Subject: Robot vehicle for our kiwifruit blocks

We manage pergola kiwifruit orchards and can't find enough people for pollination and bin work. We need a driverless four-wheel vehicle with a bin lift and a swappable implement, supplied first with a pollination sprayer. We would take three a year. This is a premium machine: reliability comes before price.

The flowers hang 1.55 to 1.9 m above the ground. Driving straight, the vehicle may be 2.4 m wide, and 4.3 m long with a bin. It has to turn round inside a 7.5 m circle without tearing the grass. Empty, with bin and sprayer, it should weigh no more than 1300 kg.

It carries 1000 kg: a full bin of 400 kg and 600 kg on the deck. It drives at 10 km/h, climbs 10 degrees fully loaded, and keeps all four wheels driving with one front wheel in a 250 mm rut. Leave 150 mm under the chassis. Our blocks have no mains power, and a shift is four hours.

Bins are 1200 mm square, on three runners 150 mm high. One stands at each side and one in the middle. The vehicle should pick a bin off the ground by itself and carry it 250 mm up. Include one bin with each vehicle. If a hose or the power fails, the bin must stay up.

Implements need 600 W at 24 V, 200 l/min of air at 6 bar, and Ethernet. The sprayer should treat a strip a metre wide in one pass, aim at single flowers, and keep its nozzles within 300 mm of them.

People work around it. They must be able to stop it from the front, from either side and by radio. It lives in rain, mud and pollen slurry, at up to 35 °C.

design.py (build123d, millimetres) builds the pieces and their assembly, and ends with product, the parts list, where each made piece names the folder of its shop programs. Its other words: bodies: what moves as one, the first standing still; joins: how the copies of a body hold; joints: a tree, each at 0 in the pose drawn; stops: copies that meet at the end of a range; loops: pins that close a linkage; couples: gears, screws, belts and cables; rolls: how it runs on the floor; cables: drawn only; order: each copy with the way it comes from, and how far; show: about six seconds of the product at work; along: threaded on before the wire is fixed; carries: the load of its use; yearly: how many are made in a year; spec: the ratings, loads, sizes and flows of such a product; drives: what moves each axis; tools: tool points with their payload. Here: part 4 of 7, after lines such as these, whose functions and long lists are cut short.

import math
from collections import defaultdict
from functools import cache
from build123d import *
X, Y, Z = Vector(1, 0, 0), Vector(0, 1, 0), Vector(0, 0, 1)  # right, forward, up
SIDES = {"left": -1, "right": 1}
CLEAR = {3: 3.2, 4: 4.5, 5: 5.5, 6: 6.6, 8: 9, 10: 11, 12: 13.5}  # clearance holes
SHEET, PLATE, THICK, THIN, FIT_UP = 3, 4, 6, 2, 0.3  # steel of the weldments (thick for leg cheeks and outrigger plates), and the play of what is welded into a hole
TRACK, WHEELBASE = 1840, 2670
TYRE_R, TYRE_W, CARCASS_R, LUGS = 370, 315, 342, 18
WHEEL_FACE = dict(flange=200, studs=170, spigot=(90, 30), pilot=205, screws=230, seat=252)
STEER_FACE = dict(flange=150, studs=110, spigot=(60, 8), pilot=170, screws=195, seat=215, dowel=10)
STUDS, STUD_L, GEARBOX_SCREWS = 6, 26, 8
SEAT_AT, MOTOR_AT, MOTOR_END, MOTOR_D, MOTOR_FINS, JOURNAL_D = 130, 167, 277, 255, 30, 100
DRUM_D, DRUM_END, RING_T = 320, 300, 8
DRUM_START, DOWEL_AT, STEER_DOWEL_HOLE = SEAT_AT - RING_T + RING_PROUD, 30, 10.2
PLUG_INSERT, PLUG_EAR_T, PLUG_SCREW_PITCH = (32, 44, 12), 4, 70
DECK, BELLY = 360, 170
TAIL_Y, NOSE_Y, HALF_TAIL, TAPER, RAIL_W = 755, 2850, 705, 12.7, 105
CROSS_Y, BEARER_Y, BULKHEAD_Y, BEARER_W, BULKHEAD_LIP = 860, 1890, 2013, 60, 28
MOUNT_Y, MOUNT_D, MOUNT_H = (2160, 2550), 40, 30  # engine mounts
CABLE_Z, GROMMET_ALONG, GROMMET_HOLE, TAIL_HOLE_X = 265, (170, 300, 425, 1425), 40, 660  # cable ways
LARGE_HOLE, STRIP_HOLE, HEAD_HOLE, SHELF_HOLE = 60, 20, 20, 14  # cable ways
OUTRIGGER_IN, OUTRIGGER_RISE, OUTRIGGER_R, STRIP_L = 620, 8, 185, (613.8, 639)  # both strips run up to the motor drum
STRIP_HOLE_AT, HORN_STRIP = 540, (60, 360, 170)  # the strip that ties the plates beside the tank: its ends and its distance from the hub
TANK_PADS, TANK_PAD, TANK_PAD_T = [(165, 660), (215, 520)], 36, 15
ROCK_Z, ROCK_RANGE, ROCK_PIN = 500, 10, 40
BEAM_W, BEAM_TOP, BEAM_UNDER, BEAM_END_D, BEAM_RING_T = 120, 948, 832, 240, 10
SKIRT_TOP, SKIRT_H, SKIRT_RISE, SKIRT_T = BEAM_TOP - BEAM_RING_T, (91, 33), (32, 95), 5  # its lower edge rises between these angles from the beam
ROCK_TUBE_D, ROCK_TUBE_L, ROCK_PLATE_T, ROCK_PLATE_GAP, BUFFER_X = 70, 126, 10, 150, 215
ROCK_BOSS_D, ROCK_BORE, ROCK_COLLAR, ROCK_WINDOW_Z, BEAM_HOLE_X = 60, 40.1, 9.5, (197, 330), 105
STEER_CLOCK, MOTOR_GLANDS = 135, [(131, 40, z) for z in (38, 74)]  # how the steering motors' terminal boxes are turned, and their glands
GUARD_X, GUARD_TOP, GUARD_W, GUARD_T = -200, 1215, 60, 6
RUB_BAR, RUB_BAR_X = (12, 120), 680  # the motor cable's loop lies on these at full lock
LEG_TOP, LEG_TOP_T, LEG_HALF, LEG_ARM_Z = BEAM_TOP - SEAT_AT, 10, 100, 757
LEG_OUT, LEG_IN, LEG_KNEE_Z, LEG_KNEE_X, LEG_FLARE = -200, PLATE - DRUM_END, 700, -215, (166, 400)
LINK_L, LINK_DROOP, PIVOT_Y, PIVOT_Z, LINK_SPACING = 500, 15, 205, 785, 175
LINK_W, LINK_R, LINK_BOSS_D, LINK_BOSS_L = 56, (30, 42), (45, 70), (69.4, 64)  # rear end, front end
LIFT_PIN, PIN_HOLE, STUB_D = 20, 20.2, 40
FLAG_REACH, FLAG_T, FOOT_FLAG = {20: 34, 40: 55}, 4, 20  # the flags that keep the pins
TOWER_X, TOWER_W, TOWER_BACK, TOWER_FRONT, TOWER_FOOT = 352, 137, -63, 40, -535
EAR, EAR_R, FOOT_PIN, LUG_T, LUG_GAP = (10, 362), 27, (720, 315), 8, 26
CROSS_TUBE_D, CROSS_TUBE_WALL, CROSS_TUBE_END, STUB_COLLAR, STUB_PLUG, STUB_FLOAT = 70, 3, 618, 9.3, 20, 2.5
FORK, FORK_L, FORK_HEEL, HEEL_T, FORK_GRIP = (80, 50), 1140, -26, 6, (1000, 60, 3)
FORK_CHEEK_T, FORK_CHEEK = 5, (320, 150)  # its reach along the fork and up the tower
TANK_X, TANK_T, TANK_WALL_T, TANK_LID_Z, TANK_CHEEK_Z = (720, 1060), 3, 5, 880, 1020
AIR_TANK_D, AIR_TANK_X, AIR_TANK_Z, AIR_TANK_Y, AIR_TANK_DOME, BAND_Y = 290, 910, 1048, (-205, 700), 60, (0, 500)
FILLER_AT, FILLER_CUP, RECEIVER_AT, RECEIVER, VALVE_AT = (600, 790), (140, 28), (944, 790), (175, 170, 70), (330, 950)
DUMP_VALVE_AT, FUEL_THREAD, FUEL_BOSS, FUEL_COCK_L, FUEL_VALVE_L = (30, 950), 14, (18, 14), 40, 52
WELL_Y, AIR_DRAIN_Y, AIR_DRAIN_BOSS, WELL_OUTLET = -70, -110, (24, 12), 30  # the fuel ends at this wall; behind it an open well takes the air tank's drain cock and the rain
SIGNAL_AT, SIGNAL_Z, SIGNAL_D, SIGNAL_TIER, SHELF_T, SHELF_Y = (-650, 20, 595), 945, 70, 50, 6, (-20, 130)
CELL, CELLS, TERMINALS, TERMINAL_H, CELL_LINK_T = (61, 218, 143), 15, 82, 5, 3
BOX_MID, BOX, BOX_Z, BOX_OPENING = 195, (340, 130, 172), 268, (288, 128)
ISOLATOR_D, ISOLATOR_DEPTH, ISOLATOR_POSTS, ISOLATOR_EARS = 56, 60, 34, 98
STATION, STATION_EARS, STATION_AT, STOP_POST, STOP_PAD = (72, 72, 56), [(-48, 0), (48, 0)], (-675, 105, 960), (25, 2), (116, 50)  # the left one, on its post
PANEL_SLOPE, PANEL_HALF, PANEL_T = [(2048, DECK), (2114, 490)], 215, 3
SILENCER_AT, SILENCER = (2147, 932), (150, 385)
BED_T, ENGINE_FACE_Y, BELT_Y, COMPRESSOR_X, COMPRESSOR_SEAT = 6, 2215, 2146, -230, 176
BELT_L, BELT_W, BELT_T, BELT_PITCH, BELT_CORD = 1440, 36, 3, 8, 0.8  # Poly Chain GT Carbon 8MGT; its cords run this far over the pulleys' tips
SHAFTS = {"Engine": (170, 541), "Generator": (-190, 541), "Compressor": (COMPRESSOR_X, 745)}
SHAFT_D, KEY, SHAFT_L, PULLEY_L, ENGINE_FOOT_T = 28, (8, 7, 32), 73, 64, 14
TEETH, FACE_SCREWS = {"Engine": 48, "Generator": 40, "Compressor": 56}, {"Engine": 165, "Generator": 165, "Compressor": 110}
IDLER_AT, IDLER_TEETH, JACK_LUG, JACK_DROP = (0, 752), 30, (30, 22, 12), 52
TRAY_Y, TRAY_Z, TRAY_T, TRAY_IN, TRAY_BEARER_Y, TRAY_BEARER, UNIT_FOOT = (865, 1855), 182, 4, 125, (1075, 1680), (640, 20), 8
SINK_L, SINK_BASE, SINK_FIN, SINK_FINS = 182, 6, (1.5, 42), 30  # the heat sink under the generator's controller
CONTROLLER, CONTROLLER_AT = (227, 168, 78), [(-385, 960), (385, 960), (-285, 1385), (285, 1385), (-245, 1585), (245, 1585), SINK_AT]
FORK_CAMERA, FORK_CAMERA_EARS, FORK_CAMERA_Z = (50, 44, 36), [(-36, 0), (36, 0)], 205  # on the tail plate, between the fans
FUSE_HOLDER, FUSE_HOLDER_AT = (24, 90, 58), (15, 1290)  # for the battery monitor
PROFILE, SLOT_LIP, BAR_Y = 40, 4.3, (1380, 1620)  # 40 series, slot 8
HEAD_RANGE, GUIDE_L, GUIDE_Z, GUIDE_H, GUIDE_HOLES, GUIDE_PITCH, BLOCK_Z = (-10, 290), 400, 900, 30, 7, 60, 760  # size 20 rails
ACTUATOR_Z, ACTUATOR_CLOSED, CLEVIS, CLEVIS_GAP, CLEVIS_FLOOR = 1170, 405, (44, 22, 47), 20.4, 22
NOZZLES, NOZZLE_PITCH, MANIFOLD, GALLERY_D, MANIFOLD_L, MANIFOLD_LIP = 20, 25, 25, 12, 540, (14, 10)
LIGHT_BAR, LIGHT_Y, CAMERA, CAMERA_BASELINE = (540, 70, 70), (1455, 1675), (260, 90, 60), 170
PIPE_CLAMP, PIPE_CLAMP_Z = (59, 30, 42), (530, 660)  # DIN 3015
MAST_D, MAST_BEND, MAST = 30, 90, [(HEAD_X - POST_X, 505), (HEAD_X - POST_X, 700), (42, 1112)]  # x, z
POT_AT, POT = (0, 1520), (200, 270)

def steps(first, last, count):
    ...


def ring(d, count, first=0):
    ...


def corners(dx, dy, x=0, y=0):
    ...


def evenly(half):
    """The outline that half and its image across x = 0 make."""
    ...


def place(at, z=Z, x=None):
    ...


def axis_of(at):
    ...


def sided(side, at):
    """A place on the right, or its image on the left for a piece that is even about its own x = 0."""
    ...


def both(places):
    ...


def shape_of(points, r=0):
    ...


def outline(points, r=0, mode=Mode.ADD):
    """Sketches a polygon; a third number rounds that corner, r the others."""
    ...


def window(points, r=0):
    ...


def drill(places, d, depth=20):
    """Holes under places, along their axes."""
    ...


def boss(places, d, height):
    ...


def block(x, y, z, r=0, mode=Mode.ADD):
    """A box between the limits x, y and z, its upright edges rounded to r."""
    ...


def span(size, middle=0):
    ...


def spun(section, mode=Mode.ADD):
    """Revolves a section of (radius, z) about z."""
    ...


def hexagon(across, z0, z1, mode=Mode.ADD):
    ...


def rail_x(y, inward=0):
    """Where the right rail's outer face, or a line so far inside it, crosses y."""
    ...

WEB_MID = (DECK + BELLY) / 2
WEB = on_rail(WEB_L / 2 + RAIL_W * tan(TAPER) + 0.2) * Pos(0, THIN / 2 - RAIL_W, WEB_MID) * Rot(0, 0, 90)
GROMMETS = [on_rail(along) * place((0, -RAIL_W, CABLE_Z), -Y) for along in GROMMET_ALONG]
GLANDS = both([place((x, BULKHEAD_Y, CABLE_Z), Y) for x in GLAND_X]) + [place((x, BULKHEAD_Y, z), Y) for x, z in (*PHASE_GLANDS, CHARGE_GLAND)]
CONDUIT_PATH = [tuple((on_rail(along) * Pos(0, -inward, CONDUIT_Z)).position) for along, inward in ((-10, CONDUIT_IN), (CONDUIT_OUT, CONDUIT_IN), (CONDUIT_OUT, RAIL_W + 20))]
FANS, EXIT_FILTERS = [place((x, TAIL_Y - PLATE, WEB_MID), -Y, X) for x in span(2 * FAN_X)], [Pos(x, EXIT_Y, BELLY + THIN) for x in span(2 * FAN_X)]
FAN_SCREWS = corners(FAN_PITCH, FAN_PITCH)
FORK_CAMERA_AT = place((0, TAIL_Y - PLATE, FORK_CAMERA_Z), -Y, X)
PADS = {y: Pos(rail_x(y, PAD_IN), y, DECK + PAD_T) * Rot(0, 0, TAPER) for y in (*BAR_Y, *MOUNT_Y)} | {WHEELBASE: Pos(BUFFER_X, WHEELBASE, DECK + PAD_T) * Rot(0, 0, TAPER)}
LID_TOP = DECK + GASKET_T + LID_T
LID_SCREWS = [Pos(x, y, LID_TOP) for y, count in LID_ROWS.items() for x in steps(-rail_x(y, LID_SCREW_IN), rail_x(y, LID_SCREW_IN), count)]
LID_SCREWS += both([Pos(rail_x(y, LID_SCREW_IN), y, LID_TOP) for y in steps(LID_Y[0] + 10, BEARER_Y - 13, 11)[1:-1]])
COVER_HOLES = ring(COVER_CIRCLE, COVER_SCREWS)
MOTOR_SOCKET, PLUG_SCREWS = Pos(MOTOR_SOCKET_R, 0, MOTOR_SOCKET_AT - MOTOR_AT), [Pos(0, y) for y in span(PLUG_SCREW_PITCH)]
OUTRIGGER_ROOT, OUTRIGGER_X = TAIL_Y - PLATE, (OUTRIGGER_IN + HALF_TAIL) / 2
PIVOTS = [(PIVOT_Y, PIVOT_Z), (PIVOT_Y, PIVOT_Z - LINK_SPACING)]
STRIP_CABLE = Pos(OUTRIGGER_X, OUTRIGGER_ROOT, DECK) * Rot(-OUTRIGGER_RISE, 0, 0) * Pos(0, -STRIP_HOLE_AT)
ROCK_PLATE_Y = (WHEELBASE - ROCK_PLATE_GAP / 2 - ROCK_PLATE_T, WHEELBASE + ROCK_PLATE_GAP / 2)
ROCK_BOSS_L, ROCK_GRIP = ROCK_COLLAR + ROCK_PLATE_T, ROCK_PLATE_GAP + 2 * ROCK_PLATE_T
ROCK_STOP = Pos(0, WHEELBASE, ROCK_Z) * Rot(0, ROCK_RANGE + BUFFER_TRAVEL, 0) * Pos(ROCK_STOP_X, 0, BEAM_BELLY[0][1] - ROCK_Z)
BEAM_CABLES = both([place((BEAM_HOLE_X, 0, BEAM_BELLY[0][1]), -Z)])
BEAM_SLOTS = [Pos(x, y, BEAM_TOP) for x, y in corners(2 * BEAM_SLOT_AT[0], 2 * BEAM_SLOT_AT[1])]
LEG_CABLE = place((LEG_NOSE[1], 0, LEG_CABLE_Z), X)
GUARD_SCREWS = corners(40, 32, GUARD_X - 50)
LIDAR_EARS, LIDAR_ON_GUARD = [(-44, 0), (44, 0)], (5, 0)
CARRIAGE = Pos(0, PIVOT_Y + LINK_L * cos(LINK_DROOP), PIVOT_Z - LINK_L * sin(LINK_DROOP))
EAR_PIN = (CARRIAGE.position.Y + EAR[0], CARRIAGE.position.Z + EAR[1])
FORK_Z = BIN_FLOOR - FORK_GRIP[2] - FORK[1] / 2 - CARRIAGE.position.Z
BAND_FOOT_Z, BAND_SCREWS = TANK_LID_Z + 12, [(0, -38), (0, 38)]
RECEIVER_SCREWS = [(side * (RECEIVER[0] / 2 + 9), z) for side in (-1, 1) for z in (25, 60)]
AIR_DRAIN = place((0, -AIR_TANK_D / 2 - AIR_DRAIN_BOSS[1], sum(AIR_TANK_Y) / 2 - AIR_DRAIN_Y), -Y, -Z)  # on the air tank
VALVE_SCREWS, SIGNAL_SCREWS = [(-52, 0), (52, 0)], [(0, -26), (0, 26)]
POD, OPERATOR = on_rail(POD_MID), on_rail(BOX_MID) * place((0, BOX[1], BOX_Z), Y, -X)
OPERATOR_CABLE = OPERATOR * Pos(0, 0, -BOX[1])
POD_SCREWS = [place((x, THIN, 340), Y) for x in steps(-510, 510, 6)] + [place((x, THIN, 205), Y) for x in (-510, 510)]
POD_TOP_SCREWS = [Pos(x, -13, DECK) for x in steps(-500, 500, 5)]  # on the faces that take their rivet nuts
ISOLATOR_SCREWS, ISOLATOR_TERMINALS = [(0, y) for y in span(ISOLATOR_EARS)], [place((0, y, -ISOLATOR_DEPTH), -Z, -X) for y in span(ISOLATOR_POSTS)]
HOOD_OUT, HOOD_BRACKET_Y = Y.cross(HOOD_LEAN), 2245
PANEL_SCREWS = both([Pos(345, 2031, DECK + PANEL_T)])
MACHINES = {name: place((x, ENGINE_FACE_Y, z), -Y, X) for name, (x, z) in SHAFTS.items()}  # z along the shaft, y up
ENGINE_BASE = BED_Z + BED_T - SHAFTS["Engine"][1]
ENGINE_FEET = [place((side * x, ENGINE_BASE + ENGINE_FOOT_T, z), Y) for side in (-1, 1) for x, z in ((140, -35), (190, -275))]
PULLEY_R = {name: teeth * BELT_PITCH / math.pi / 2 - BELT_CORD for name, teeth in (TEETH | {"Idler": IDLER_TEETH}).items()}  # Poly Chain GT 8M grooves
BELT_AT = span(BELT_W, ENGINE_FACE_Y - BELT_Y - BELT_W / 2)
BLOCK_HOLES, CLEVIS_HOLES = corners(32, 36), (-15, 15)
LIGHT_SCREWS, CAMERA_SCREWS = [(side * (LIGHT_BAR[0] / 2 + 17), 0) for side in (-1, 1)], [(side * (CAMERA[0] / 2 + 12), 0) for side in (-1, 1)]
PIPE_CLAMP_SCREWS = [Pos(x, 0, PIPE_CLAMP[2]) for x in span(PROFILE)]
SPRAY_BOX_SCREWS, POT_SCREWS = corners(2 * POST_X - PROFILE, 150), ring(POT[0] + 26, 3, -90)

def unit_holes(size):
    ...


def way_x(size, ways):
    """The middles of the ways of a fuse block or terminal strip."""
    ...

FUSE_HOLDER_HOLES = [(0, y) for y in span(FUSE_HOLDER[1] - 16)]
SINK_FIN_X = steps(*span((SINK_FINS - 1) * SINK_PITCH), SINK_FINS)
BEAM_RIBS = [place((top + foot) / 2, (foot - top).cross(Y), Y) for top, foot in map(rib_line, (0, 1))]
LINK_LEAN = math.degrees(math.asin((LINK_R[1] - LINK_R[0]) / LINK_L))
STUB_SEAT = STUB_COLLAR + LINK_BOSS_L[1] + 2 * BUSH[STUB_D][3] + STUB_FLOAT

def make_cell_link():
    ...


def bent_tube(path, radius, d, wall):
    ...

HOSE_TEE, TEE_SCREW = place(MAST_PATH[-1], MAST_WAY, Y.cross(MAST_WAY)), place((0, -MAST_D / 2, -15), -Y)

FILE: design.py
def make_air_tank():
    r, half = AIR_TANK_D / 2, (AIR_TANK_Y[1] - AIR_TANK_Y[0]) / 2
    with BuildPart() as tank:
        for wall, mode in ((0, Mode.ADD), (3, Mode.SUBTRACT)):
            with BuildSketch(Plane.XZ) as section:
                with Locations((0, half - AIR_TANK_DOME), (0, AIR_TANK_DOME - half)):
                    Ellipse(r - wall, AIR_TANK_DOME - wall)
                Rectangle(2 * (r - wall), 2 * (half - AIR_TANK_DOME))
                split(bisect_by=Plane.YZ)
            revolve(axis=Axis.Z, mode=mode)
        for z in span(2 * (half - AIR_TANK_DOME - 12)):  # the domes' seams
            spun([(r + 1, z - 6), (r + 1, z + 6), (r - 0.8, z)], Mode.SUBTRACT)
        extrude(Rot(0, 0, 60) * shape_of([(r + 1, -6), (r + 1, 6), (r - 0.7, 0)]), half - AIR_TANK_DOME - 12, both=True, mode=Mode.SUBTRACT)  # the shell's seam
        boss([AIR_DRAIN * Pos(0, 0, -AIR_DRAIN_BOSS[1] - 2)], AIR_DRAIN_BOSS[0], AIR_DRAIN_BOSS[1] + 2)
        drill([AIR_DRAIN], FUEL_THREAD, AIR_DRAIN_BOSS[1])
        drill([AIR_DRAIN], 8)
    return tank.part


def make_tank_band():
    high = AIR_TANK_Z - BAND_FOOT_Z
    with BuildPart() as band:
        block(span(60), span(100), (0, 5), 5)
        block(span(60), span(50), (0, 20))
        boss([place((0, -25, high), Y)], AIR_TANK_D + 4, 50)
        drill([place((0, 25, high), Y)], AIR_TANK_D, 50)
        drill([Pos(x, y, 5) for x, y in BAND_SCREWS], CLEAR[8])
    return band.part


def make_pipe_clamp_half():
    """Two of them leave a gap, so that the screws squeeze the tube."""
    length, width, height = PIPE_CLAMP
    with BuildPart() as half:
        block(span(length), span(width), (0, height / 2 - 0.4), 4)
        drill([place((0, width / 2, height / 2), Y)], MAST_D, width)
        drill(PIPE_CLAMP_SCREWS, CLEAR[5], height)
    return half.part


def make_filler_neck():
    r, deep = FILLER_CUP[0] / 2, FILLER_CUP[1]
    with BuildPart() as neck:
        spun([(26, -2), (r, -2, 8), (r, deep), (r + 4, deep), (r + 4, deep + 2), (r - 2, deep + 2), (r - 2, 0, 6), (30, 0), (30, 24), (26, 24)])
    return neck.part


def make_filler_cap():
    with BuildPart() as cap:
        spun([(30, 0), (42, 0), (42, 22, 4), (0, 22), (0, 16), (30, 16)])
        drill([Pos(x, y, 22) for x, y in ring(98, 8)], 22, 22)
    return cap.part


def make_fitting():
    with BuildPart() as fitting:
        hexagon(12, 0, 8)
        boss([Pos(0, 0, -6)], 6, 6)
        boss([Pos(0, 0, 8)], 11, 10)
        drill([Pos(0, 0, 18)], 3, 24)
    return fitting.part


def make_fuel_boss():
    (d, high), bore = FUEL_BOSS, FUEL_THREAD / 2
    with BuildPart() as part:
        spun([(bore, -TANK_T), (d / 2, -TANK_T), (d / 2, 0), (d / 2 + 3, 0), (d / 2 + 3, high), (bore, high)])
    return part.part


def make_fuel_cock():
    with BuildPart() as cock:
        boss([Pos(0, 0, -10)], FUEL_THREAD, 10)
        hexagon(22, 0, FUEL_COCK_L)
        boss([place((0, 0, 16), Y)], 12, 20)
        block(span(10), (18, 22), (10, 44), 1)  # lever
        drill([Pos(0, 0, FUEL_COCK_L)], FUEL_THREAD, 12)
        drill([Pos(0, 0, FUEL_COCK_L)], 5, FUEL_COCK_L + 10)
    return cock.part


def make_breather():
    with BuildPart() as valve:
        spun([(0, -10), (FUEL_THREAD / 2, -10), (FUEL_THREAD / 2, 0), (10, 0), (10, 8), (13, 8), (13, 34), (17, 34), (17, 42, 3), (0, 42)])
        hexagon(22, 0, 8)
        with PolarLocations(13, 6), Locations((0, 0, 31)):  # vents, under the rain cap
            Box(4, 6, 4, mode=Mode.SUBTRACT)
    return valve.part


def make_fuel_valve():
    end = FUEL_VALVE_L
    with BuildPart() as valve:
        spun([(0, -10), (FUEL_THREAD / 2, -10), (FUEL_THREAD / 2, 0), (3, 0), (3, end - 4), (3.6, end - 4), (2.8, end), (0, end)])
        block(span(28), span(28), (0, end - 18), 3)
        boss([place((14, 0, 19), X)], 26, 30)  # coil
        drill([Pos(0, 0, end)], 4, end + 10)
    return valve.part


def make_receiver():
    width, height, depth = RECEIVER
    with BuildPart() as case:
        block(span(width), span(height), (0, depth), 10)
        block(span(width + 36), (12, 74), (0, 4), 5)
        boss([place((x, -height / 2, depth - 22), -Y) for x in (-20, 20)], 20, 30)
        drill([Pos(x, y, 4) for x, y in RECEIVER_SCREWS], CLEAR[5])
        drill([Pos(x, y, depth) for x, y in corners(width - 18, height - 18)], 8, 3)  # the case's screws
    return case.part


def make_receiver_lid():
    with BuildPart() as part:
        block(span(RECEIVER[0] - 34), span(RECEIVER[1] - 24), (0, 6), 6)
        with Locations((0, RECEIVER[1] / 2 - 34)):  # signal lamp
            spun([(0, 6), (8, 6), (8, 8), (6, 8), (6, 12, 3), (0, 12)])
    return part.part


def make_signal_stalk():
    top = SIGNAL_Z - SIGNAL_AT[2]
    with BuildPart() as stalk:
        block(span(26), span(70), (0, 6), 5)
        spun([(0, 0), (11, 0), (11, top - 6), (SIGNAL_D / 2, top), (SIGNAL_D / 2, top + 25), (0, top + 25)])
        drill([Pos(x, y, 6) for x, y in SIGNAL_SCREWS], CLEAR[5], 6)
        drill([Pos(0, 0, top)], 18, top)
    return stalk.part


def make_signal_tier(height=SIGNAL_TIER):
    with BuildPart() as tier:
        spun([(0, 0), (SIGNAL_D / 2, 0, 2), (SIGNAL_D / 2, height, 2), (0, height)])
    return tier.part


def make_lidar():
    with BuildPart() as lidar:
        block(span(104), span(GUARD_W), (0, 6), 8)
        spun([(0, 0), (36, 0), (36, 26), (33, 28), (33, 56), (36, 58), (36, 72, 5), (0, 72)])
        drill([Pos(x, y, 6) for x, y in LIDAR_EARS], CLEAR[5])
    return lidar.part


def make_fork_camera():
    high = FORK_CAMERA[2]
    with BuildPart() as camera:
        add(make_eared_box(FORK_CAMERA, FORK_CAMERA_EARS))
        boss([Pos(0, 0, -10)], HEAD_HOLE - 1, 10)  # sealed cable entry
        boss([Pos(0, 0, high)], 30, 8)
        drill([Pos(0, 0, high + 8)], 22, 3)
    return camera.part


def make_cell():
    with BuildPart() as cell:
        with BuildSketch(Plane.YZ):
            outline([(0, -CELL[2] / 2), (CELL[1], -CELL[2] / 2), (CELL[1], CELL[2] / 2), (0, CELL[2] / 2)], 4)
        extrude(amount=CELL[0] / 2, both=True)
        boss([place((0, CELL[1], z), Y) for z in span(TERMINALS)], 18, TERMINAL_H)
        drill([place((0, CELL[1] + TERMINAL_H, z), Y) for z in span(TERMINALS)], 8, 12)
    return cell.part


def make_pack_fuse():
    with BuildPart() as fuse:
        add(make_cell_link())
        block(span(34), span(24), (-3, 11), 2)
    return fuse.part


def make_cable_lug():
    with BuildPart() as lug:
        block((-9, 18), span(18), (0, CELL_LINK_T), 4)
        boss([place((16, 0, 6), X)], 12, 20)
        drill([Pos(0, 0, CELL_LINK_T)], 8.4)
    return lug.part


def make_cabinet_unit(size, posts=0, fins=0):
    length, width, height = size
    with BuildPart() as part:
        block(span(length), span(width), (0, UNIT_FOOT), 4)
        block(span(length - 36), span(width), (0, height - 12), 6)
        if posts:
            boss([Pos(x, width / 4, height - 12) for x in steps(*span(length - 66), posts)], 16, 12)
        if fins:
            with GridLocations(1, (width - 20) / (fins - 1), 1, fins), Locations((0, 0, height - 6)):
                Box(length - 50, 4, 12)
        drill([Pos(x, y, UNIT_FOOT) for x, y in unit_holes(size)], CLEAR[4])
    return part.part


def make_heat_sink():
    """It stands on its fins, so that the tray closes their gaps; the controller lies on it in heat paste."""
    thick, high = SINK_FIN
    with BuildPart() as sink:
        with BuildSketch(Plane.YZ):
            Rectangle(CONTROLLER[0], SINK_BASE, align=(Align.CENTER, Align.MAX))
            with Locations(*[(x, -SINK_BASE) for x in SINK_FIN_X]):
                Rectangle(thick, high, align=(Align.CENTER, Align.MAX))
        extrude(amount=SINK_L / 2, both=True)
        drill([Pos(v, u) for u, v in unit_holes(CONTROLLER)], CLEAR[4], SINK_BASE)
    return sink.part


def make_way_block(size, ways, fused=False):
    """A terminal strip or a fuse block: barriers part its ways, and each has four screws or a blade fuse."""
    xs, top = way_x(size, ways), size[2] - 12
    with BuildPart() as part:
        add(make_cabinet_unit(size))
        with Locations(*[((a + b) / 2, 0, top + 6) for a, b in zip(xs, xs[1:])]):
            Box(1.5, size[1] - 6, 12)
        if fused:
            with Locations(*[(x, 10, top + 6) for x in xs]):
                Box(5, 19, 12)
        else:
            drill([Pos(x + u, v, top) for x in xs for u, v in corners(9, 30)], 6, 3)
    return part.part


def make_fuse_holder():
    width, length, height = FUSE_HOLDER
    with BuildPart() as holder:
        block(span(width), span(length), (0, UNIT_FOOT), 4)
        block(span(18), span(length - 32), (0, height - 12), 2)
        block(span(14), span(26), (0, height), 2)  # the fuse's carrier
        drill([Pos(x, y, UNIT_FOOT) for x, y in FUSE_HOLDER_HOLES], CLEAR[4])
    return holder.part


def panel_device(section, d=22):
    """A head over the panel, and a threaded body behind it."""
    spun([(0, -34), (d / 2, -34), (d / 2, 0), *section])


def make_push_button():
    with BuildPart() as button:
        panel_device([(14.5, 0), (14.5, 8), (11, 8), (11, 12, 2), (0, 12)])
    return button.part


def make_selector():
    with BuildPart() as switch:
        panel_device([(12, 0), (12, 10), (0, 10)])
        block(span(32), span(32), (0, 4), 3)
        block(span(6), span(22), (10, 22), 2)
    return switch.part


def make_isolator():
    with BuildPart() as switch:
        spun([(0, 4 - ISOLATOR_DEPTH), (ISOLATOR_D / 2, 4 - ISOLATOR_DEPTH), (ISOLATOR_D / 2, 0), (34, 0), (34, 14), (22, 18), (22, 30), (0, 30)])
        extrude(shape_of([(44, 0, 34), (0, 68), (-44, 0, 34), (0, -68)], 10), 5)
        block(span(14), (-38, 22), (30, 48), 5)
        boss([at * Pos(0, 0, -4) for at in ISOLATOR_TERMINALS], 18, 4)
        drill(ISOLATOR_TERMINALS, 8, 12)
        drill([Pos(x, y, 5) for x, y in ISOLATOR_SCREWS], CLEAR[5])
    return switch.part


def make_stop_station():
    with BuildPart() as station:
        add(make_eared_box(STATION, STATION_EARS))
        boss([Pos(0, 0, -10)], HEAD_HOLE - 1, 10)  # sealed cable entry
    return station.part


def make_stop_head():
    with BuildPart() as head_:
        spun([(0, 0), (14.75, 0), (14.75, 11), (11, 11), (11, 20), (20, 20), (20, 39, 10), (0, 39)])
    return head_.part


def make_stop_button():
    with BuildPart() as button:
        panel_device([(14.75, 0), (14.75, 11), (11, 11), (11, 20), (20, 20), (20, 39, 10), (0, 39)])
    return button.part


def make_socket():
    with BuildPart() as socket:
        panel_device([(36, 0), (36, 18, 2), (24, 18), (24, 32, 3), (0, 32)], 32)
        block(span(84), span(84), (0, 6), 8)
        drill([Pos(x, y, 6) for x, y in corners(68, 68)], 7, 2)
        drill([Pos(x, y, 18) for x, y in ring(78, 8)], 14, 12)  # the coupling ring's grip
    return socket.part


def make_charge_socket():
    """A square box with a round screw cap."""
    with BuildPart() as socket:
        panel_device([(32, 0), (32, 42, 3), (0, 42)], 32)
        block(span(92), span(92), (0, 30), 8)
        drill([Pos(x, y, 30) for x, y in corners(74, 74)], 8, 3)
    return socket.part


def make_blanking_plug():
    with BuildPart() as plug_:
        panel_device([(12, 0), (12, 4), (0, 4)])
        block(span(30), span(30), (0, 4), 4)
    return plug_.part


def make_air_coupling():
    with BuildPart() as coupling:
        panel_device([(15, 0), (15, 8), (12, 8), (12, 36, 2), (0, 36)])
        block(span(30), span(30), (0, 4), 4)
    return coupling.part


def machine_face(name, depth):
    """The pilot, the tapped holes and the shaft's bore of a machine on the engine plate."""
    boss([Pos()], 80, 5)
    drill([Pos(x, y) for x, y in ring(FACE_SCREWS[name], 4, 45)], 10, 18)
    drill([Pos(0, 0, 5)], SHAFT_D + 0.1, 45)
    drill([Pos(0, 0, -39.9)], SHAFT_D + 21, depth)


def make_engine():
    with BuildPart() as engine:
        boss([Pos(0, 0, -230)], 230, 230)
        boss([Pos(0, 0, -310)], 350, 80)
        for side in (-1, 1):
            with Locations(Rot(0, 0, 45 * side)):
                with Locations((0, 190, -155)):
                    Box(104, 200, 104)
                with Locations(*[(0, y, -155) for y in steps(135, 245, 6)]):
                    Box(130, 8, 130)
        block(span(140), (150, 300), (-300, -120), 20)  # air cleaner
        block((-60, 20), (190, 250), (-120, -60))  # exhaust flange
        block(span(230), (ENGINE_BASE, -60), (-230, -10))
        with BuildSketch(Plane.XZ.offset(-ENGINE_BASE)):
            outline(evenly([(155, -15), (210, -295)]), 10)
        extrude(amount=-ENGINE_FOOT_T)
        block(span(400), (ENGINE_BASE - 60, ENGINE_BASE), (-320, 0), mode=Mode.SUBTRACT)
        drill(ENGINE_FEET, CLEAR[10])
        machine_face("Engine", 21)
    return engine.part


def make_silencer():
    """Its middle is the origin; the pipe drops to the engine's exhaust flange."""
    flange = (MACHINES["Engine"] * Pos(-20, 250, -90)).position - Vector(0, *SILENCER_AT)
    with BuildPart() as silencer:
        add(bent_tube([(flange.X, 0, 0), (flange.X, flange.Y, 0), tuple(flange)], 45, 36, 2))
        boss([place((-SILENCER[1] / 2, 0, 0), X)], SILENCER[0], SILENCER[1])
        drill([place((SILENCER[1] / 2, 0, 0), X)], 44, 25)
        drill([place((x, 0, 0), X * x) for x in span(SILENCER[1])], SILENCER[0] - 20, 3)  # dished ends
        drill([Rot(15 * row, 0, 0) * Pos(x, 0, SILENCER[0] / 2) for row in range(-2, 9) for x in steps(*span(340 - 20 * (row % 2)), 18 - row % 2)], 10, 2)  # the heat shield's holes
    return silencer.part


def make_generator():
    with BuildPart() as generator:
        spun([(0, 0), (128, 0, 4), (128, 22), (116, 22), (116, 128), (128, 128), (128, 150, 4), (0, 150)][::-1])
        with PolarLocations(121, 24), Locations((0, 0, 75)):
            Box(12, 8, 108)
        mirror(about=Plane.XY, mode=Mode.REPLACE)
        machine_face("Generator", 21)
    return generator.part


def make_compressor():
    with BuildPart() as compressor:
        boss([Pos(0, 0, -170)], 140, 170)
        boss([place((0, 0, -115), Y)], 80, 160)
        with Locations(*[(0, y, -115) for y in steps(85, 145, 5)]):
            Box(108, 6, 108)
        block(span(100), (155, 185), (-165, -65))
        machine_face("Compressor", 21)
    return compressor.part


KEY_SEAT = place((0, SHAFT_D / 2 - 4, 30), Y, Z)
SET_SCREW = place((0, SHAFT_D / 2 - 4 + KEY[1] + 10, 20), Y)


def make_machine_shaft():
    with BuildPart() as shaft:
        spun([(0, -60), (SHAFT_D / 2 + 10, -60), (SHAFT_D / 2 + 10, -40), (SHAFT_D / 2, -40), (SHAFT_D / 2, SHAFT_L - 1), (SHAFT_D / 2 - 1, SHAFT_L), (0, SHAFT_L)])
        with BuildSketch(Plane(KEY_SEAT)):
            SlotOverall(KEY[2], KEY[0])
        extrude(amount=KEY[1], mode=Mode.SUBTRACT)
    return shaft.part


def make_pulley(name):
    r, bore, (near, far) = PULLEY_R[name], SHAFT_D / 2 + 0.01, BELT_AT
    with BuildPart() as pulley:
        spun([(bore, SHAFT_L - PULLEY_L), (30, SHAFT_L - PULLEY_L), (30, near - 4), (r + 5, near - 4), (r + 5, near - 2), (r, near - 2), (r, far + 2), (r + 5, far + 2), (r + 5, far + 4), (bore, far + 4)])
        block(span(KEY[0] + 0.02), (0, SHAFT_D / 2 + 3.3), (0, SHAFT_L), mode=Mode.SUBTRACT)
        drill([SET_SCREW * Pos(0, 0, 4)], 8, 16)
    return pulley.part

def make_idler_axle():
    near, far = BELT_AT
    with BuildPart() as axle:
        spun([(0, -16), (6, -16), (6, BED_T), (15, BED_T), (15, near - 2.1), (10, near - 2.1), (10, far + 2.1), (14, far + 2.1), (14, far + 5), (0, far + 5)])
    return axle.part


def make_idler_roller():
    r, (near, far) = PULLEY_R["Idler"], BELT_AT
    with BuildPart() as roller:
        spun([(10.05, near - 2), (r + 4, near - 2), (r + 4, near - 1), (r, near - 1), (r, far + 1), (r + 4, far + 1), (r + 4, far + 2), (10.05, far + 2)])
    return roller.part


def belt_line(grow):
    """The corners of the belt's run, each rounded on its wheel."""
    wheels = [(Vector(SHAFTS["Engine"]), PULLEY_R["Engine"]), (Vector(IDLER_AT), PULLEY_R["Idler"]), *[(Vector(SHAFTS[name]), PULLEY_R[name]) for name in ("Compressor", "Generator")]]
    outs = [(b - a).normalized().rotate(Axis.Z, -math.degrees(math.acos((ra - rb) / (b - a).length))) for (a, ra), (b, rb) in zip(wheels, [*wheels[1:], wheels[0]])]
    tips = [centre + (u + v) * ((r + grow) / (1 + u.dot(v))) for (centre, r), u, v in zip(wheels, [outs[-1], *outs], outs)]
    return [(tip.X, tip.Y, r + grow) for tip, (_, r) in zip(tips, wheels)]


def make_belt():
    with BuildPart() as belt:
        with BuildSketch():
            outline(belt_line(BELT_T))
            window(belt_line(0))
        extrude(amount=BELT_W)
    return belt.part


GUIDE_SECTION = [(10, 0), (10, 6), (7.3, 8.5), (7.3, 11), (10, 13.5), (10, 17.5)]
GUIDE_SCREWS = [Pos(x, 0, 9) for x in steps(*span((GUIDE_HOLES - 1) * GUIDE_PITCH), GUIDE_HOLES)]


def make_guide_rail():
    with BuildPart() as rail:
        with BuildSketch(Plane.YZ):
            outline(evenly(GUIDE_SECTION))
        extrude(amount=GUIDE_L / 2, both=True)
        drill(GUIDE_SCREWS, 6)
        drill([at * Pos(0, 0, 8.5) for at in GUIDE_SCREWS], 9.5, 8.5)
    return rail.part


def make_guide_block():
    with BuildPart() as carriage:
        with BuildSketch(Plane.YZ):
            outline(evenly([(22, 4.6), (22, GUIDE_H)]))
            window(evenly([(y + 0.05, z + 0.05 * (z > 17)) for y, z in GUIDE_SECTION]))
        extrude(amount=77.5 / 2, both=True)
        drill([Pos(x, y, GUIDE_H) for y, x in BLOCK_HOLES], 5, 7)
    return carriage.part


def make_actuator_housing():
    """z runs from the rear pin toward the rod."""
    with BuildPart() as housing:
        block(span(20), span(20), (-10, 14))
        block((-60, 22), span(44), (14, 44), 18)
        boss([Pos(0, 0, 44)], 33, ACTUATOR_CLOSED - 74)
        boss([Pos(-38, 0, 44)], 38, 110)
        drill([place((10, 0, 0), X)], 6.2)
        drill([Pos(0, 0, ACTUATOR_CLOSED - 30)], 20.1, ACTUATOR_CLOSED - 75)
    return housing.part


def make_actuator_rod():
    with BuildPart() as rod:
        boss([Pos(0, 0, 45 - ACTUATOR_CLOSED)], 20, ACTUATOR_CLOSED - 35)
        drill([place((11, 0, 0), X)], 6.2, 22)
    return rod.part


def make_nozzle_valve():
    """The coil lies toward +z; the stem crosses the manifold and screws into its far wall."""
    with BuildPart() as valve:
        spun([(0, -MANIFOLD - 9), (2.4, -MANIFOLD - 9), (2.4, -MANIFOLD - 2), (3, -MANIFOLD - 1), (3, 0), (9, 0), (9, 35), (0, 35)])
    return valve.part


def make_eared_box(size, ears, high=5):
    """A closed box with a flat base, whose ears take screws."""
    xs, ys = zip(*ears)
    with BuildPart() as box:
        block(span(size[0]), span(size[1]), (0, size[2]), 10)
        block((min(xs) - 10, max(xs) + 10), (min(ys) - 12, max(ys) + 12), (0, high), 5)
        drill([Pos(x, y, high) for x, y in ears], CLEAR[5])
    return box.part


def make_light_bar():
    length, width, height = LIGHT_BAR
    with BuildPart() as bar_:
        with BuildSketch(Plane.YZ):
            outline(evenly([(16, 0), (width / 2, 35, 15), (width / 2, height - 3)]))
        extrude(amount=length / 2, both=True)
        block(span(length + 54), span(26), (0, 5), 5)
        boss([Pos(x, y, height - 3) for x in steps(*span(length - 30), 9) for y in span(width - 7)], 5, 2)  # the bezel's screws
        for x in span(length):  # each end cap's pivot bolt and screws
            boss([place((x, 0, 34), X * x)], 14, 5)
            drill([place((x, y, z), X * x) for y, z in evenly([(10, 14), (26, height - 12)])], 6, 2)
        drill([Pos(x, y, 5) for x, y in LIGHT_SCREWS], CLEAR[5])
    return bar_.part


def make_light_lens():
    with BuildPart() as lens:
        block(span(LIGHT_BAR[0] - 16), span(LIGHT_BAR[1] - 14), (0, 3), 6)
        drill([Pos(x, y, 3) for x in steps(*span(LIGHT_BAR[0] - 46), 20) for y in span(26)], 22, 1)  # a cup over each LED
    return lens.part


def make_camera():
    with BuildPart() as camera:
        add(make_eared_box(CAMERA, CAMERA_SCREWS))
        boss([Pos(x, 0, CAMERA[2]) for x in span(CAMERA_BASELINE)], 48, 14)
        drill([Pos(x, 0, CAMERA[2] + 14) for x in span(CAMERA_BASELINE)], 38, 4)
        boss([Pos(x, y, CAMERA[2]) for x in steps(*span(CAMERA[0] - 20), 3) for y in span(CAMERA[1] - 20)], 8, 3)  # the cover's screws
    return camera.part


def make_pressure_pot():
    r, high = POT[0] / 2, POT[1]
    with BuildPart() as pot:
        spun([(0, 0), (r + 22, 0), (r + 22, 4), (r, 4), (r, high, 45), (45, high), (45, high + 18), (0, high + 18)])
        drill([Pos(x, y, 4) for x, y in POT_SCREWS], CLEAR[5])
    return pot.part


def make_hose_tee():
    with BuildPart() as tee:
        boss([Pos(0, 0, -30)], MAST_D - 4.5, 30)
        drill([TEE_SCREW], 5, 20)
        boss([Pos()], MAST_D + 4, 16)
        boss([place((-45, 0, 26), X)], 32, 90)
    return tee.part


# ---- Where each copy goes, on which body, and in what order
PLACES, BODIES, JOINS = defaultdict(list), defaultdict(list), []


class Bench:
    """The steps that put an assembly together. Places and ways count in its frame; without a way a copy comes along its own z."""

    def __init__(self, body, frame=Pos()):
        self.body, self.frame, self.steps = body, frame, []

    def way(self, way):
        return [round(v, 5) for v in (self.frame * Pos(way)).position - self.frame.position]

    def route(self, first, travel, then):
        return {"path": [[v * travel for v in first], *map(self.way, then)]} if then else {"from": first, "travel": travel}

    def lay(self, name, at, body=None):
        PLACES[name].append(self.frame * at)
        BODIES[body or self.body].append(f"{name}-{len(PLACES[name])}")
        return BODIES[body or self.body][-1]

    def put(self, name, places, way=None, travel=60, singly=False, then=()):
        copies, batches = [], defaultdict(list)
        for at in places if isinstance(places, list) else [places]:
            copies.append(self.lay(name, at))
            batches[len(copies) * singly, *self.way(axis_of(at) if way is None else way)].append(copies[-1])
        for (_, *first), batch in batches.items():
            self.steps.append({"put": batch, **self.route(first, travel, then)})
        return copies

    def unit(self, parts, way, travel, then=()):
        """The parts (name, place, body) of one bought unit, which go in together."""
        self.steps.append({"put": [self.lay(*part) for part in parts], **self.route(self.way(way), travel, then)})
        return self.steps[-1]["put"]

    def take(self, name, bench, way, travel, then=()):
        self.steps += [{"group": name, "steps": bench.steps}, {"put": ["@" + name], **self.route(self.way(way), travel, then)}]


def join(kind, these, *others):
    JOINS.extend([a, b, kind] for a in these for copies in others for b in copies)


def weld(these, *others):
    """MAG seams in steel, TIG in aluminium."""
    join("weld", these, *others)


def pinned(bench, name, at, d, grip, label):
    """A pin with its flag, which points along x and is screwed down."""
    flagged = Bench(bench.body, bench.frame)
    weld(flagged.put(name, at), flagged.put("Pin flag" if d == LIFT_PIN else "Rock pin flag", at, travel=20))
    bench.take(label + " pin", flagged, axis_of(at), grip + 30)
    bench.put("Flag screw, thread lock", flag_screw(at, d), travel=20)


def bushed(bench, sleeve_, at, d, length):
    join("press", bench.put(f"Bush {d}", [at * Rot(turn, 0, 0) * Pos(0, 0, length / 2) for turn in (0, 180)], travel=40), sleeve_)


def motor_drum(bench, name, hub, *plates):
    drum = bench.put(name, hub * Pos(0, 0, DRUM_START), -axis_of(hub), 220)
    weld(drum, *plates, bench.put("Drive ring", hub * Pos(0, 0, SEAT_AT - RING_T), -axis_of(hub)))


GEARMOTORS = {}


def gearmotor(bench, kind, joint, moving, hub, face, seat_t, clocked=0):
    cap, case = "Park brake" if kind == "Wheel" else "Steering encoder", hub * Rot(0, 0, clocked)
    parts = [(f"{kind} gearbox", case), (f"{kind} output", hub, moving), (f"{kind} motor", case * Pos(0, 0, MOTOR_AT)), (cap, case * Pos(0, 0, MOTOR_END))]
    GEARMOTORS[joint] = bench.unit(parts, axis_of(hub), 380)[:2]
    bench.put("Gearbox screw, thread lock", [hub * place((x, y, SEAT_AT - seat_t), -Z) for x, y in ring(face["screws"], GEARBOX_SCREWS, 22.5)])


def wheel_drive(bench, joint, hub, turn=Pos()):
    gearmotor(bench, "Wheel", joint, joint, hub * turn, WHEEL_FACE, RING_T)
    socket = hub * turn * Pos(0, 0, MOTOR_AT) * MOTOR_SOCKET
    bench.put("Motor plug", socket)
    bench.put("Device screw, thread lock", [socket * at * Pos(0, 0, PLUG_EAR_T) for at in PLUG_SCREWS])
    bench.put("Drum cover", hub * Pos(0, 0, DRUM_END))
    bench.put("Drum cover screw, thread lock", cover_screws(hub), travel=20)


def panel_mount(bench, name, places, t, d=22):
    bench.put(name, places)
    bench.put(f"Panel nut M{d}", [at * Pos(0, 0, -t) * Rot(180, 0, 0) for at in places], travel=45)


def clinched(bench, name, at, way, *seats, travel=60):
    """A sheet whose clinch nuts are pressed in beforehand. A seat is a thread, its screws, and how far their heads stand from the sheet's back."""
    press = Bench(bench.body, bench.frame)
    sheet = press.put(name, at)
    for d, screws, under in seats:
        join("press", sheet, press.put(f"Clinch nut M{d}", [screw * Pos(0, 0, -under) * Rot(180, 0, 0) for screw in screws], travel=20))
    bench.take(f"{sheet[0]} with nuts", press, way, travel)
    return sheet


def riveted(bench, places, *sheets):
    """Closed rivet nuts, whose heads stop a cover on its gasket."""
    join("crimp", bench.put("Lid rivet nut", places, travel=30), *sheets)


def flag_screw(pin_, d=LIFT_PIN):
    return pin_ * Pos(FLAG_REACH[d], 0, FLAG_T)


def cover_screws(hub):
    return [hub * Pos(x, y, DRUM_END + SHEET) for x, y in COVER_HOLES]


def slotted(bench, screws, under, along):
    """Slot nuts for screws whose heads stand so far from a post."""
    bench.put("Slot nut", [place((at * Pos(0, 0, -under - SLOT_LIP)).position, axis_of(at), Z) for at in screws], along, 800)


robot = Bench("frame")

# Chassis weldment
chassis = Bench("frame")
floor_ = chassis.put("Floor", Pos(0, 0, BELLY))
rails, webs, shelves, upper_strips = {}, {}, {}, {}
for hand, side in SIDES.items():
    on_side = lambda screws: [sided(side, POD) * at for at in screws]
    rails[side] = clinched(chassis, f"{hand.title()} rail", Pos(), X * side, (6, on_side(POD_SCREWS), THIN + SHEET), (6, [PANEL_SCREWS[side > 0]], PANEL_T + SHEET))
    conduit = chassis.put("Fuel conduit", Pos(), -X, 130) if side > 0 else []
    webs[side] = chassis.put("Rail web", sided(side, WEB), axis_of(sided(side, GROMMETS[0])))
    weld(rails[side], floor_, webs[side])
tail = chassis.put("Tail plate", Pos(0, TAIL_Y, WEB_MID), (Vector(CONDUIT_PATH[0]) - Vector(CONDUIT_PATH[1])).normalized())
weld(conduit, webs[1], tail)
weld(tail, floor_, *rails.values())
weld(chassis.put("Nose plate", Pos(0, NOSE_Y), Y), *rails.values(), *webs.values())
cross_member, bulkhead_ = chassis.put("Cross member", Pos(), Z, 220), chassis.put("Bulkhead", Pos(), Z, 220)
weld(cross_member + bulkhead_, floor_, *webs.values())
weld(cross_member, tail)
for side in (-1, 1):
    for z, up, middle in ((DECK, 1, cross_member), (BELLY, -1, floor_)):
        weld(chassis.put("Corner plate", Pos(0, 0, z + up * SHEET / 2) * Rot(0, 90 - 90 * side, 0), Z * up), rails[side], tail, middle)
weld(chassis.put("Tray bearer", [Pos(0, y, TRAY_Z) for y in TRAY_BEARER_Y], Z, 220), floor_)
lid_bearer = chassis.put("Lid bearer", Pos())
weld(lid_bearer, *rails.values())
rock_plates = []
for name, y, way in (("Rear rock plate", ROCK_PLATE_Y[0], -1), ("Front rock plate", ROCK_PLATE_Y[1], 1)):
    rock_plates += chassis.put(name, Pos(0, y), Z, 220)
    weld(rock_plates[-1:], floor_, *rails.values(), *webs.values(), chassis.put("Rock boss", place((0, WHEELBASE + way * (ROCK_PLATE_GAP / 2 - ROCK_COLLAR), ROCK_Z), Y * way), -Y * way, 50))
weld(rock_plates, chassis.put("Rock stop", both([ROCK_STOP]), Z, 220))
REAR_HUBS = {side: place((side * TRACK / 2, 0, TYRE_R), -X * side, Y) for side in (-1, 1)}
LINK_PINS = {(side, z): place((side * OUTRIGGER_IN, y, z), -X * side, -Z) for side in (-1, 1) for y, z in PIVOTS}
for hand, side in SIDES.items():
    weld(rails[side], chassis.put("Rail pad", [sided(side, at) for at in PADS.values()]), chassis.put("Hood bracket", sided(side, Pos()) * Pos(0, HOOD_BRACKET_Y) * Rot(0, 0, 90 - 90 * side)))
    weld(tail, chassis.put("Lift lug", [Pos(side * TOWER_X + x, *FOOT_PIN) for x in span(LUG_GAP + LUG_T)], -Y))
    inner = chassis.put("Inner outrigger plate", Pos(side * (OUTRIGGER_IN + THICK / 2), 0), -Y)
    upper, lower = (chassis.put(f"{level} outrigger strip", Pos(side * OUTRIGGER_X, OUTRIGGER_ROOT, z) * Rot(-OUTRIGGER_RISE, 0, 0) * Pos(0, y, up * SHEET / 2), X * side, 100)
                    for level, z, y, up in (("Upper", DECK, 0, -1), ("Lower", BELLY, -0.45, 1)))
    horn = Pos(OUTRIGGER_X, 0, TYRE_R) * Rot(45, 0, 0) * Pos(0, *HORN_STRIP[1:])
    shelves[side] = chassis.put("Signal shelf", Pos(-OUTRIGGER_X, *SIGNAL_AT[1:])) if side < 0 else chassis.put("Horn strip", horn)
    upper_strips[side] = upper
    outer = chassis.put("Outer outrigger plate", Pos(side * (HALF_TAIL - THICK / 2), 0), X * side)
    weld(inner + outer, tail, upper, lower, shelves[side])
    weld(upper + lower, tail)
    motor_drum(chassis, f"{hand.title()} rear drum", REAR_HUBS[side], inner, outer, upper, lower)
weld(outer, chassis.put("Tank pad", [place((HALF_TAIL, y, z), X, Y) for y, z in TANK_PADS]))
weld(chassis.put("Tank arm", Pos(), X), outer, tail)
STOP_POST_FOOT = Pos(*STATION_AT[:2], SIGNAL_AT[2])
weld(chassis.put("Stop post", STOP_POST_FOOT), shelves[-1], chassis.put("Stop pad", Pos(STATION_AT)))
operator_box = chassis.put("Operator box", OPERATOR)
box_ends = [chassis.put("Operator box end", OPERATOR * Pos(x, 0), Plane(OPERATOR).x_dir * math.copysign(1, x), 15)[0] for x in span(BOX[0] - THIN)]
weld(box_ends, operator_box)
weld(operator_box + box_ends, rails[1])
robot.take("chassis", chassis, Z, 60)
for side in (-1, 1):
    join("snap", robot.put("Grommet", [sided(side, at) for at in GROMMETS], travel=20), webs[side])
    join("snap", robot.put("Strip grommet", sided(side, STRIP_CABLE), travel=20), upper_strips[side])
    riveted(robot, [sided(side, POD) * at for at in POD_TOP_SCREWS], rails[side])
join("snap", robot.put("Tail grommet", both([place((TAIL_HOLE_X, OUTRIGGER_ROOT, WEB_MID), -Y)]), travel=20), tail)
join("snap", robot.put("Large grommet", OPERATOR_CABLE, travel=20), rails[1])
join("snap", robot.put("Shelf grommet", Pos(SIGNAL_AT), travel=20), shelves[-1])
join("snap", robot.put("Shelf grommet", STOP_POST_FOOT, -Z, 20, then=[Y * -500]), shelves[-1])
for at, nut_ in zip(LID_SCREWS, robot.put("Lid rivet nut", [at * Pos(0, 0, DECK - LID_TOP) for at in LID_SCREWS], travel=30)):
    x, y, _ = at.position
    join("crimp", [nut_], rails[1 if x > 0 else -1] if abs(x) > rail_x(y, RAIL_W) else cross_member if y < CROSS_Y else lid_bearer if y < BEARER_Y + BEARER_W / 2 else bulkhead_)
robot.put("Exit filter", EXIT_FILTERS, travel=15, then=[Y * -250, Z * 250])
robot.put("Head screw, thread lock", [at * place((x, y, -THIN), -Z) for at in EXIT_FILTERS for x, y in FAN_SCREWS], travel=20)
panel_mount(robot, "Cable gland", GLANDS, SHEET, 32)
robot.put("Cabinet fan", FANS, travel=70)
robot.put("Head screw, thread lock", [at * Pos(x, y, 6) for at in FANS for x, y in FAN_SCREWS], travel=20)
robot.put("Fork camera", FORK_CAMERA_AT)
robot.put("Head screw, thread lock", [FORK_CAMERA_AT * Pos(x, y, 5) for x, y in FORK_CAMERA_EARS], travel=20)
buffers = robot.put("Rubber mount", both([PADS[y] for y in (WHEELBASE, *MOUNT_Y)]))[::3]

# Front beam
beam = Bench("beam", Pos(0, WHEELBASE))
beam_plates = beam.put("Beam plate", Pos(0, (PLATE - BEAM_W) / 2))
beam_strips = beam.put("Beam belly", Pos(), Y, 130)
beam_strips += clinched(beam, "Beam back", Pos(), Y, (6, both([Pos(TRACK / 2 + x, y, BEAM_TOP) for x, y in GUARD_SCREWS]), SHEET), travel=130)
beam_ribs = [rib for name, at in zip(("Inner beam rib", "Outer beam rib"), BEAM_RIBS) for rib in beam.put(name, both([at]), Y, 130)]
doublers = beam.put("Beam doubler", [Pos(side * TRACK / 2, 0, BEAM_TOP - SHEET) * Rot(0, 0, 90 - 90 * side) for side in (-1, 1)], Y, 130)
weld(beam_strips[1:], doublers)
weld(beam_ribs, beam_strips)
beam_plates += beam.put("Beam plate", Pos(0, (BEAM_W - PLATE) / 2), Y)
ROCK_AXIS = place((0, 0, ROCK_Z), Y)
rock_tube = beam.put("Rock tube", ROCK_AXIS, travel=150)
weld(beam_plates, beam_strips, rock_tube, beam_ribs)
steering_stops = {}
for side in (-1, 1):
    beam_end = Pos(side * TRACK / 2, 0) * Rot(0, 0, 90 - 90 * side)
    steering_stops[side] = beam.put("Steering stop", beam_end * Pos(0, 0, BEAM_UNDER), -Z)
    skirt = beam.put("Beam skirt", beam_end * Pos(0, 0, SKIRT_TOP - SKIRT_H[0]), X * side)
    seat = beam.put("Steering ring", beam_end * Pos(0, 0, SKIRT_TOP))
    weld(seat, skirt, beam_strips[1:])
    weld(steering_stops[side], skirt, beam_strips[:1], beam_plates)
    weld(skirt, beam_plates)  # the seam runs on up the ring
    for plate_, way in zip(beam_plates, (-1, 1)):
        weld([plate_], beam.put("Rub bar", place((side * RUB_BAR_X, way * (BEAM_W + RUB_BAR[0]) / 2, BEAM_UNDER + RUB_BAR[0] / 2), X * side), Y * way))
join("snap", beam.put("Large grommet", BEAM_CABLES, travel=20), beam_strips[:1])
for side, doubler in zip((-1, 1), doublers):
    join("snap", beam.put("Slot grommet", [at for at in BEAM_SLOTS if at.position.X * side > 0], travel=20), [doubler])
bushed(beam, rock_tube, ROCK_AXIS, ROCK_PIN, ROCK_TUBE_L)
robot.take("beam", beam, Z, 700)
pinned(robot, "Rock pin", place((0, WHEELBASE + ROCK_GRIP / 2, ROCK_Z), Y, -Z), ROCK_PIN, ROCK_GRIP, "rock")

# Steering units, legs and wheel drives
FRONT_HUB, FRONT_CLOCK, steering_dogs = place((0, 0, TYRE_R), -X, Y), Rot(0, 0, -90), {}  # the front motors' terminal boxes point up
for hand, side in SIDES.items():
    corner = Pos(side * TRACK / 2, WHEELBASE) * Rot(0, 0, 90 - 90 * side)
    on_beam, on_leg, leg = Bench("beam", corner), Bench(f"{hand} leg", corner), Bench(f"{hand} leg", corner)
    gearmotor(on_beam, "Steering", f"{hand} steering", leg.body, Pos(0, 0, LEG_TOP), STEER_FACE, BEAM_RING_T, STEER_CLOCK)
    leg_top = leg.put("Leg top", Pos(0, 0, LEG_TOP))
    front_cheek, rear_cheek = ("Leg cheek", "Opposite leg cheek")[::side]
    cheeks = leg.put(front_cheek, Pos(), Y * side) + leg.put(rear_cheek, Pos(), -Y * side)
    leg_belly, leg_nose = leg.put("Leg belly", Pos(), -Z, 400), leg.put("Leg nose", Pos(), X)
    leg_web, leg_back = leg.put("Leg web", Pos(LEG_OUT, 0), -Z, 400), clinched(leg, "Leg back", Pos(), -X, (6, cover_screws(FRONT_HUB), SHEET + PLATE))
    steering_dogs[side] = leg.put("Steering dog", Pos(0, 0, LEG_TOP))
    weld(cheeks, leg_top, leg_web, leg_back, leg_belly, leg_nose)
    weld(leg_top, leg_back, leg_nose, steering_dogs[side])
    weld(leg_belly, leg_nose, leg_web)
    motor_drum(leg, "Motor drum", FRONT_HUB * FRONT_CLOCK, leg_web, leg_back)
    driven_leg = Bench(leg.body, corner)
    driven_leg.take(f"{hand} leg weldment", leg, -Z, 60)
    join("snap", driven_leg.put("Leg grommet", LEG_CABLE, travel=20), leg_nose)
    wheel_drive(driven_leg, f"front {hand} wheel", FRONT_HUB, FRONT_CLOCK)
    on_leg.take(f"{hand} leg", driven_leg, -Z, 60)
    on_leg.put("Stud nut", [place((x, y, LEG_TOP - LEG_TOP_T), -Z) for x, y in ring(STEER_FACE["studs"], STUDS)], travel=80)
    on_beam.put("Motor guard", Pos())
    on_beam.put("Guard screw, thread lock", [Pos(x, y, BEAM_TOP + GUARD_T) for x, y in GUARD_SCREWS], travel=20)
    if side > 0:
        on_beam.put("Lidar", Pos(*LIDAR_ON_GUARD, GUARD_TOP + GUARD_T))
        on_beam.put("Device screw, thread lock", [Pos(LIDAR_ON_GUARD[0] + x, y, GUARD_TOP + GUARD_T + 6) for x, y in LIDAR_EARS], travel=20)
    robot.steps += on_beam.steps + on_leg.steps
    wheel_drive(robot, f"rear {hand} wheel", REAR_HUBS[side])

# Bin lift
lift, carriage = Bench("carriage", CARRIAGE), Bench("carriage", CARRIAGE)
TUBE_Z, EAR_PINS = (0, -LINK_SPACING), {side: place((side * (TOWER_X + TOWER_W / 2), *EAR_PIN), X * side, -Z) for side in (-1, 1)}
middle_tubes, forks, stubs = carriage.put("Middle tube", [place((TOWER_W / 2 - TOWER_X, 0, z), X) for z in TUBE_Z]), [], {}
for side in (-1, 1):
    tower = clinched(carriage, "Tower", Pos(side * TOWER_X, 0), X * side, (6, [flag_screw(CARRIAGE.inverse() * EAR_PINS[side])], FLAG_T + PLATE))
    forks += carriage.put("Fork", Pos(side * TOWER_X, FORK_HEEL, FORK_Z), -Y)
    fork_cheeks = carriage.put("Fork cheek", [Pos(x, FORK_HEEL, FORK_Z) for x in span(FORK[0] + FORK_CHEEK_T, side * TOWER_X)], Y, FORK_CHEEK[0] + 40)
    weld(fork_cheeks, tower, forks[-1:])
    weld(carriage.put("Heel plate", Pos(side * TOWER_X, FORK_HEEL, TOWER_FOOT), Y, 100), tower, forks[-1:], fork_cheeks)
    weld(tower, middle_tubes, forks[-1:], carriage.put("Tower strap", Pos(side * TOWER_X, 0, -78), Y))
    outer_tubes = carriage.put("Outer tube", [place((side * (TOWER_X + TOWER_W / 2), 0, z), X * side) for z in TUBE_Z])
    tie = carriage.put("Tube tie", Pos(side * (CROSS_TUBE_END - PLATE), 0, -LINK_SPACING / 2), X * side)
    tube_webs = carriage.put("Tube web", [Pos(side * (TOWER_X + TOWER_W / 2), 0) * Rot(0, 0, 90 - 90 * side) * Pos(0, y) for y in span(CROSS_TUBE_D + THIN)], X * side, 220)
    weld(outer_tubes, tower, tie, tube_webs)
    weld(tube_webs, tower, tie)
    for z, outer_tube in zip(TUBE_Z, outer_tubes):
        stubs[side, z + PIVOT_Z] = carriage.put("Stub", place((side * CROSS_TUBE_END, 0, z), X * side))
        weld([outer_tube], stubs[side, z + PIVOT_Z])
lift.take("carriage", carriage, Z, 60)
grips = lift.put("Fork grip", [Pos(x, TOWER_BACK - 20, FORK_Z + FORK[1] / 2) for x in span(2 * TOWER_X)])
JOINS += [[grip, fork, "glue"] for grip, fork in zip(grips, forks)]
LINKS = {f"{level} {hand} link": (side, z) for level, (_, z) in zip(("upper", "lower"), PIVOTS) for hand, side in SIDES.items()}
for name, (side, z) in LINKS.items():
    link = Bench(name, Pos(side * OUTRIGGER_X, PIVOT_Y, z) * Rot(-LINK_DROOP, 0, 0))
    link_cheeks = link.put("Link cheek", Pos((SHEET - LINK_W) / 2, 0))
    link_strips = link.put("Link strip", [Rot(up * LINK_LEAN, 0, 0) * Pos(0, 0, up * (LINK_R[0] - SHEET / 2)) for up in (-1, 1)], X)
    link_cheeks += link.put("Link cheek", Pos((LINK_W - SHEET) / 2, 0), X)
    eyes = [place((0, y, 0), X) for y in (0, LINK_L)]
    bosses = [link.put(piece, at, travel=80) for piece, at in zip(("Link rear boss", "Link front boss"), eyes)]
    weld(link_cheeks, link_strips, *bosses)
    for sleeve_, at, d, length in zip(bosses, eyes, (LIFT_PIN, STUB_D), LINK_BOSS_L):
        bushed(link, sleeve_, at, d, length)
    lift.take(name, link, X * side, 100)
    join("snap", stubs[side, z], lift.put("Circlip", place((side * (CROSS_TUBE_END + STUB_SEAT + 0.05), 0, z - PIVOT_Z), X * side), travel=15))
RAM_WAY, rams = Vector(0, EAR_PIN[0] - FOOT_PIN[0], EAR_PIN[1] - FOOT_PIN[1]).normalized(), {}
BARRELS = {side: place((side * TOWER_X, *EAR_PIN), -RAM_WAY, X) for side in (-1, 1)}
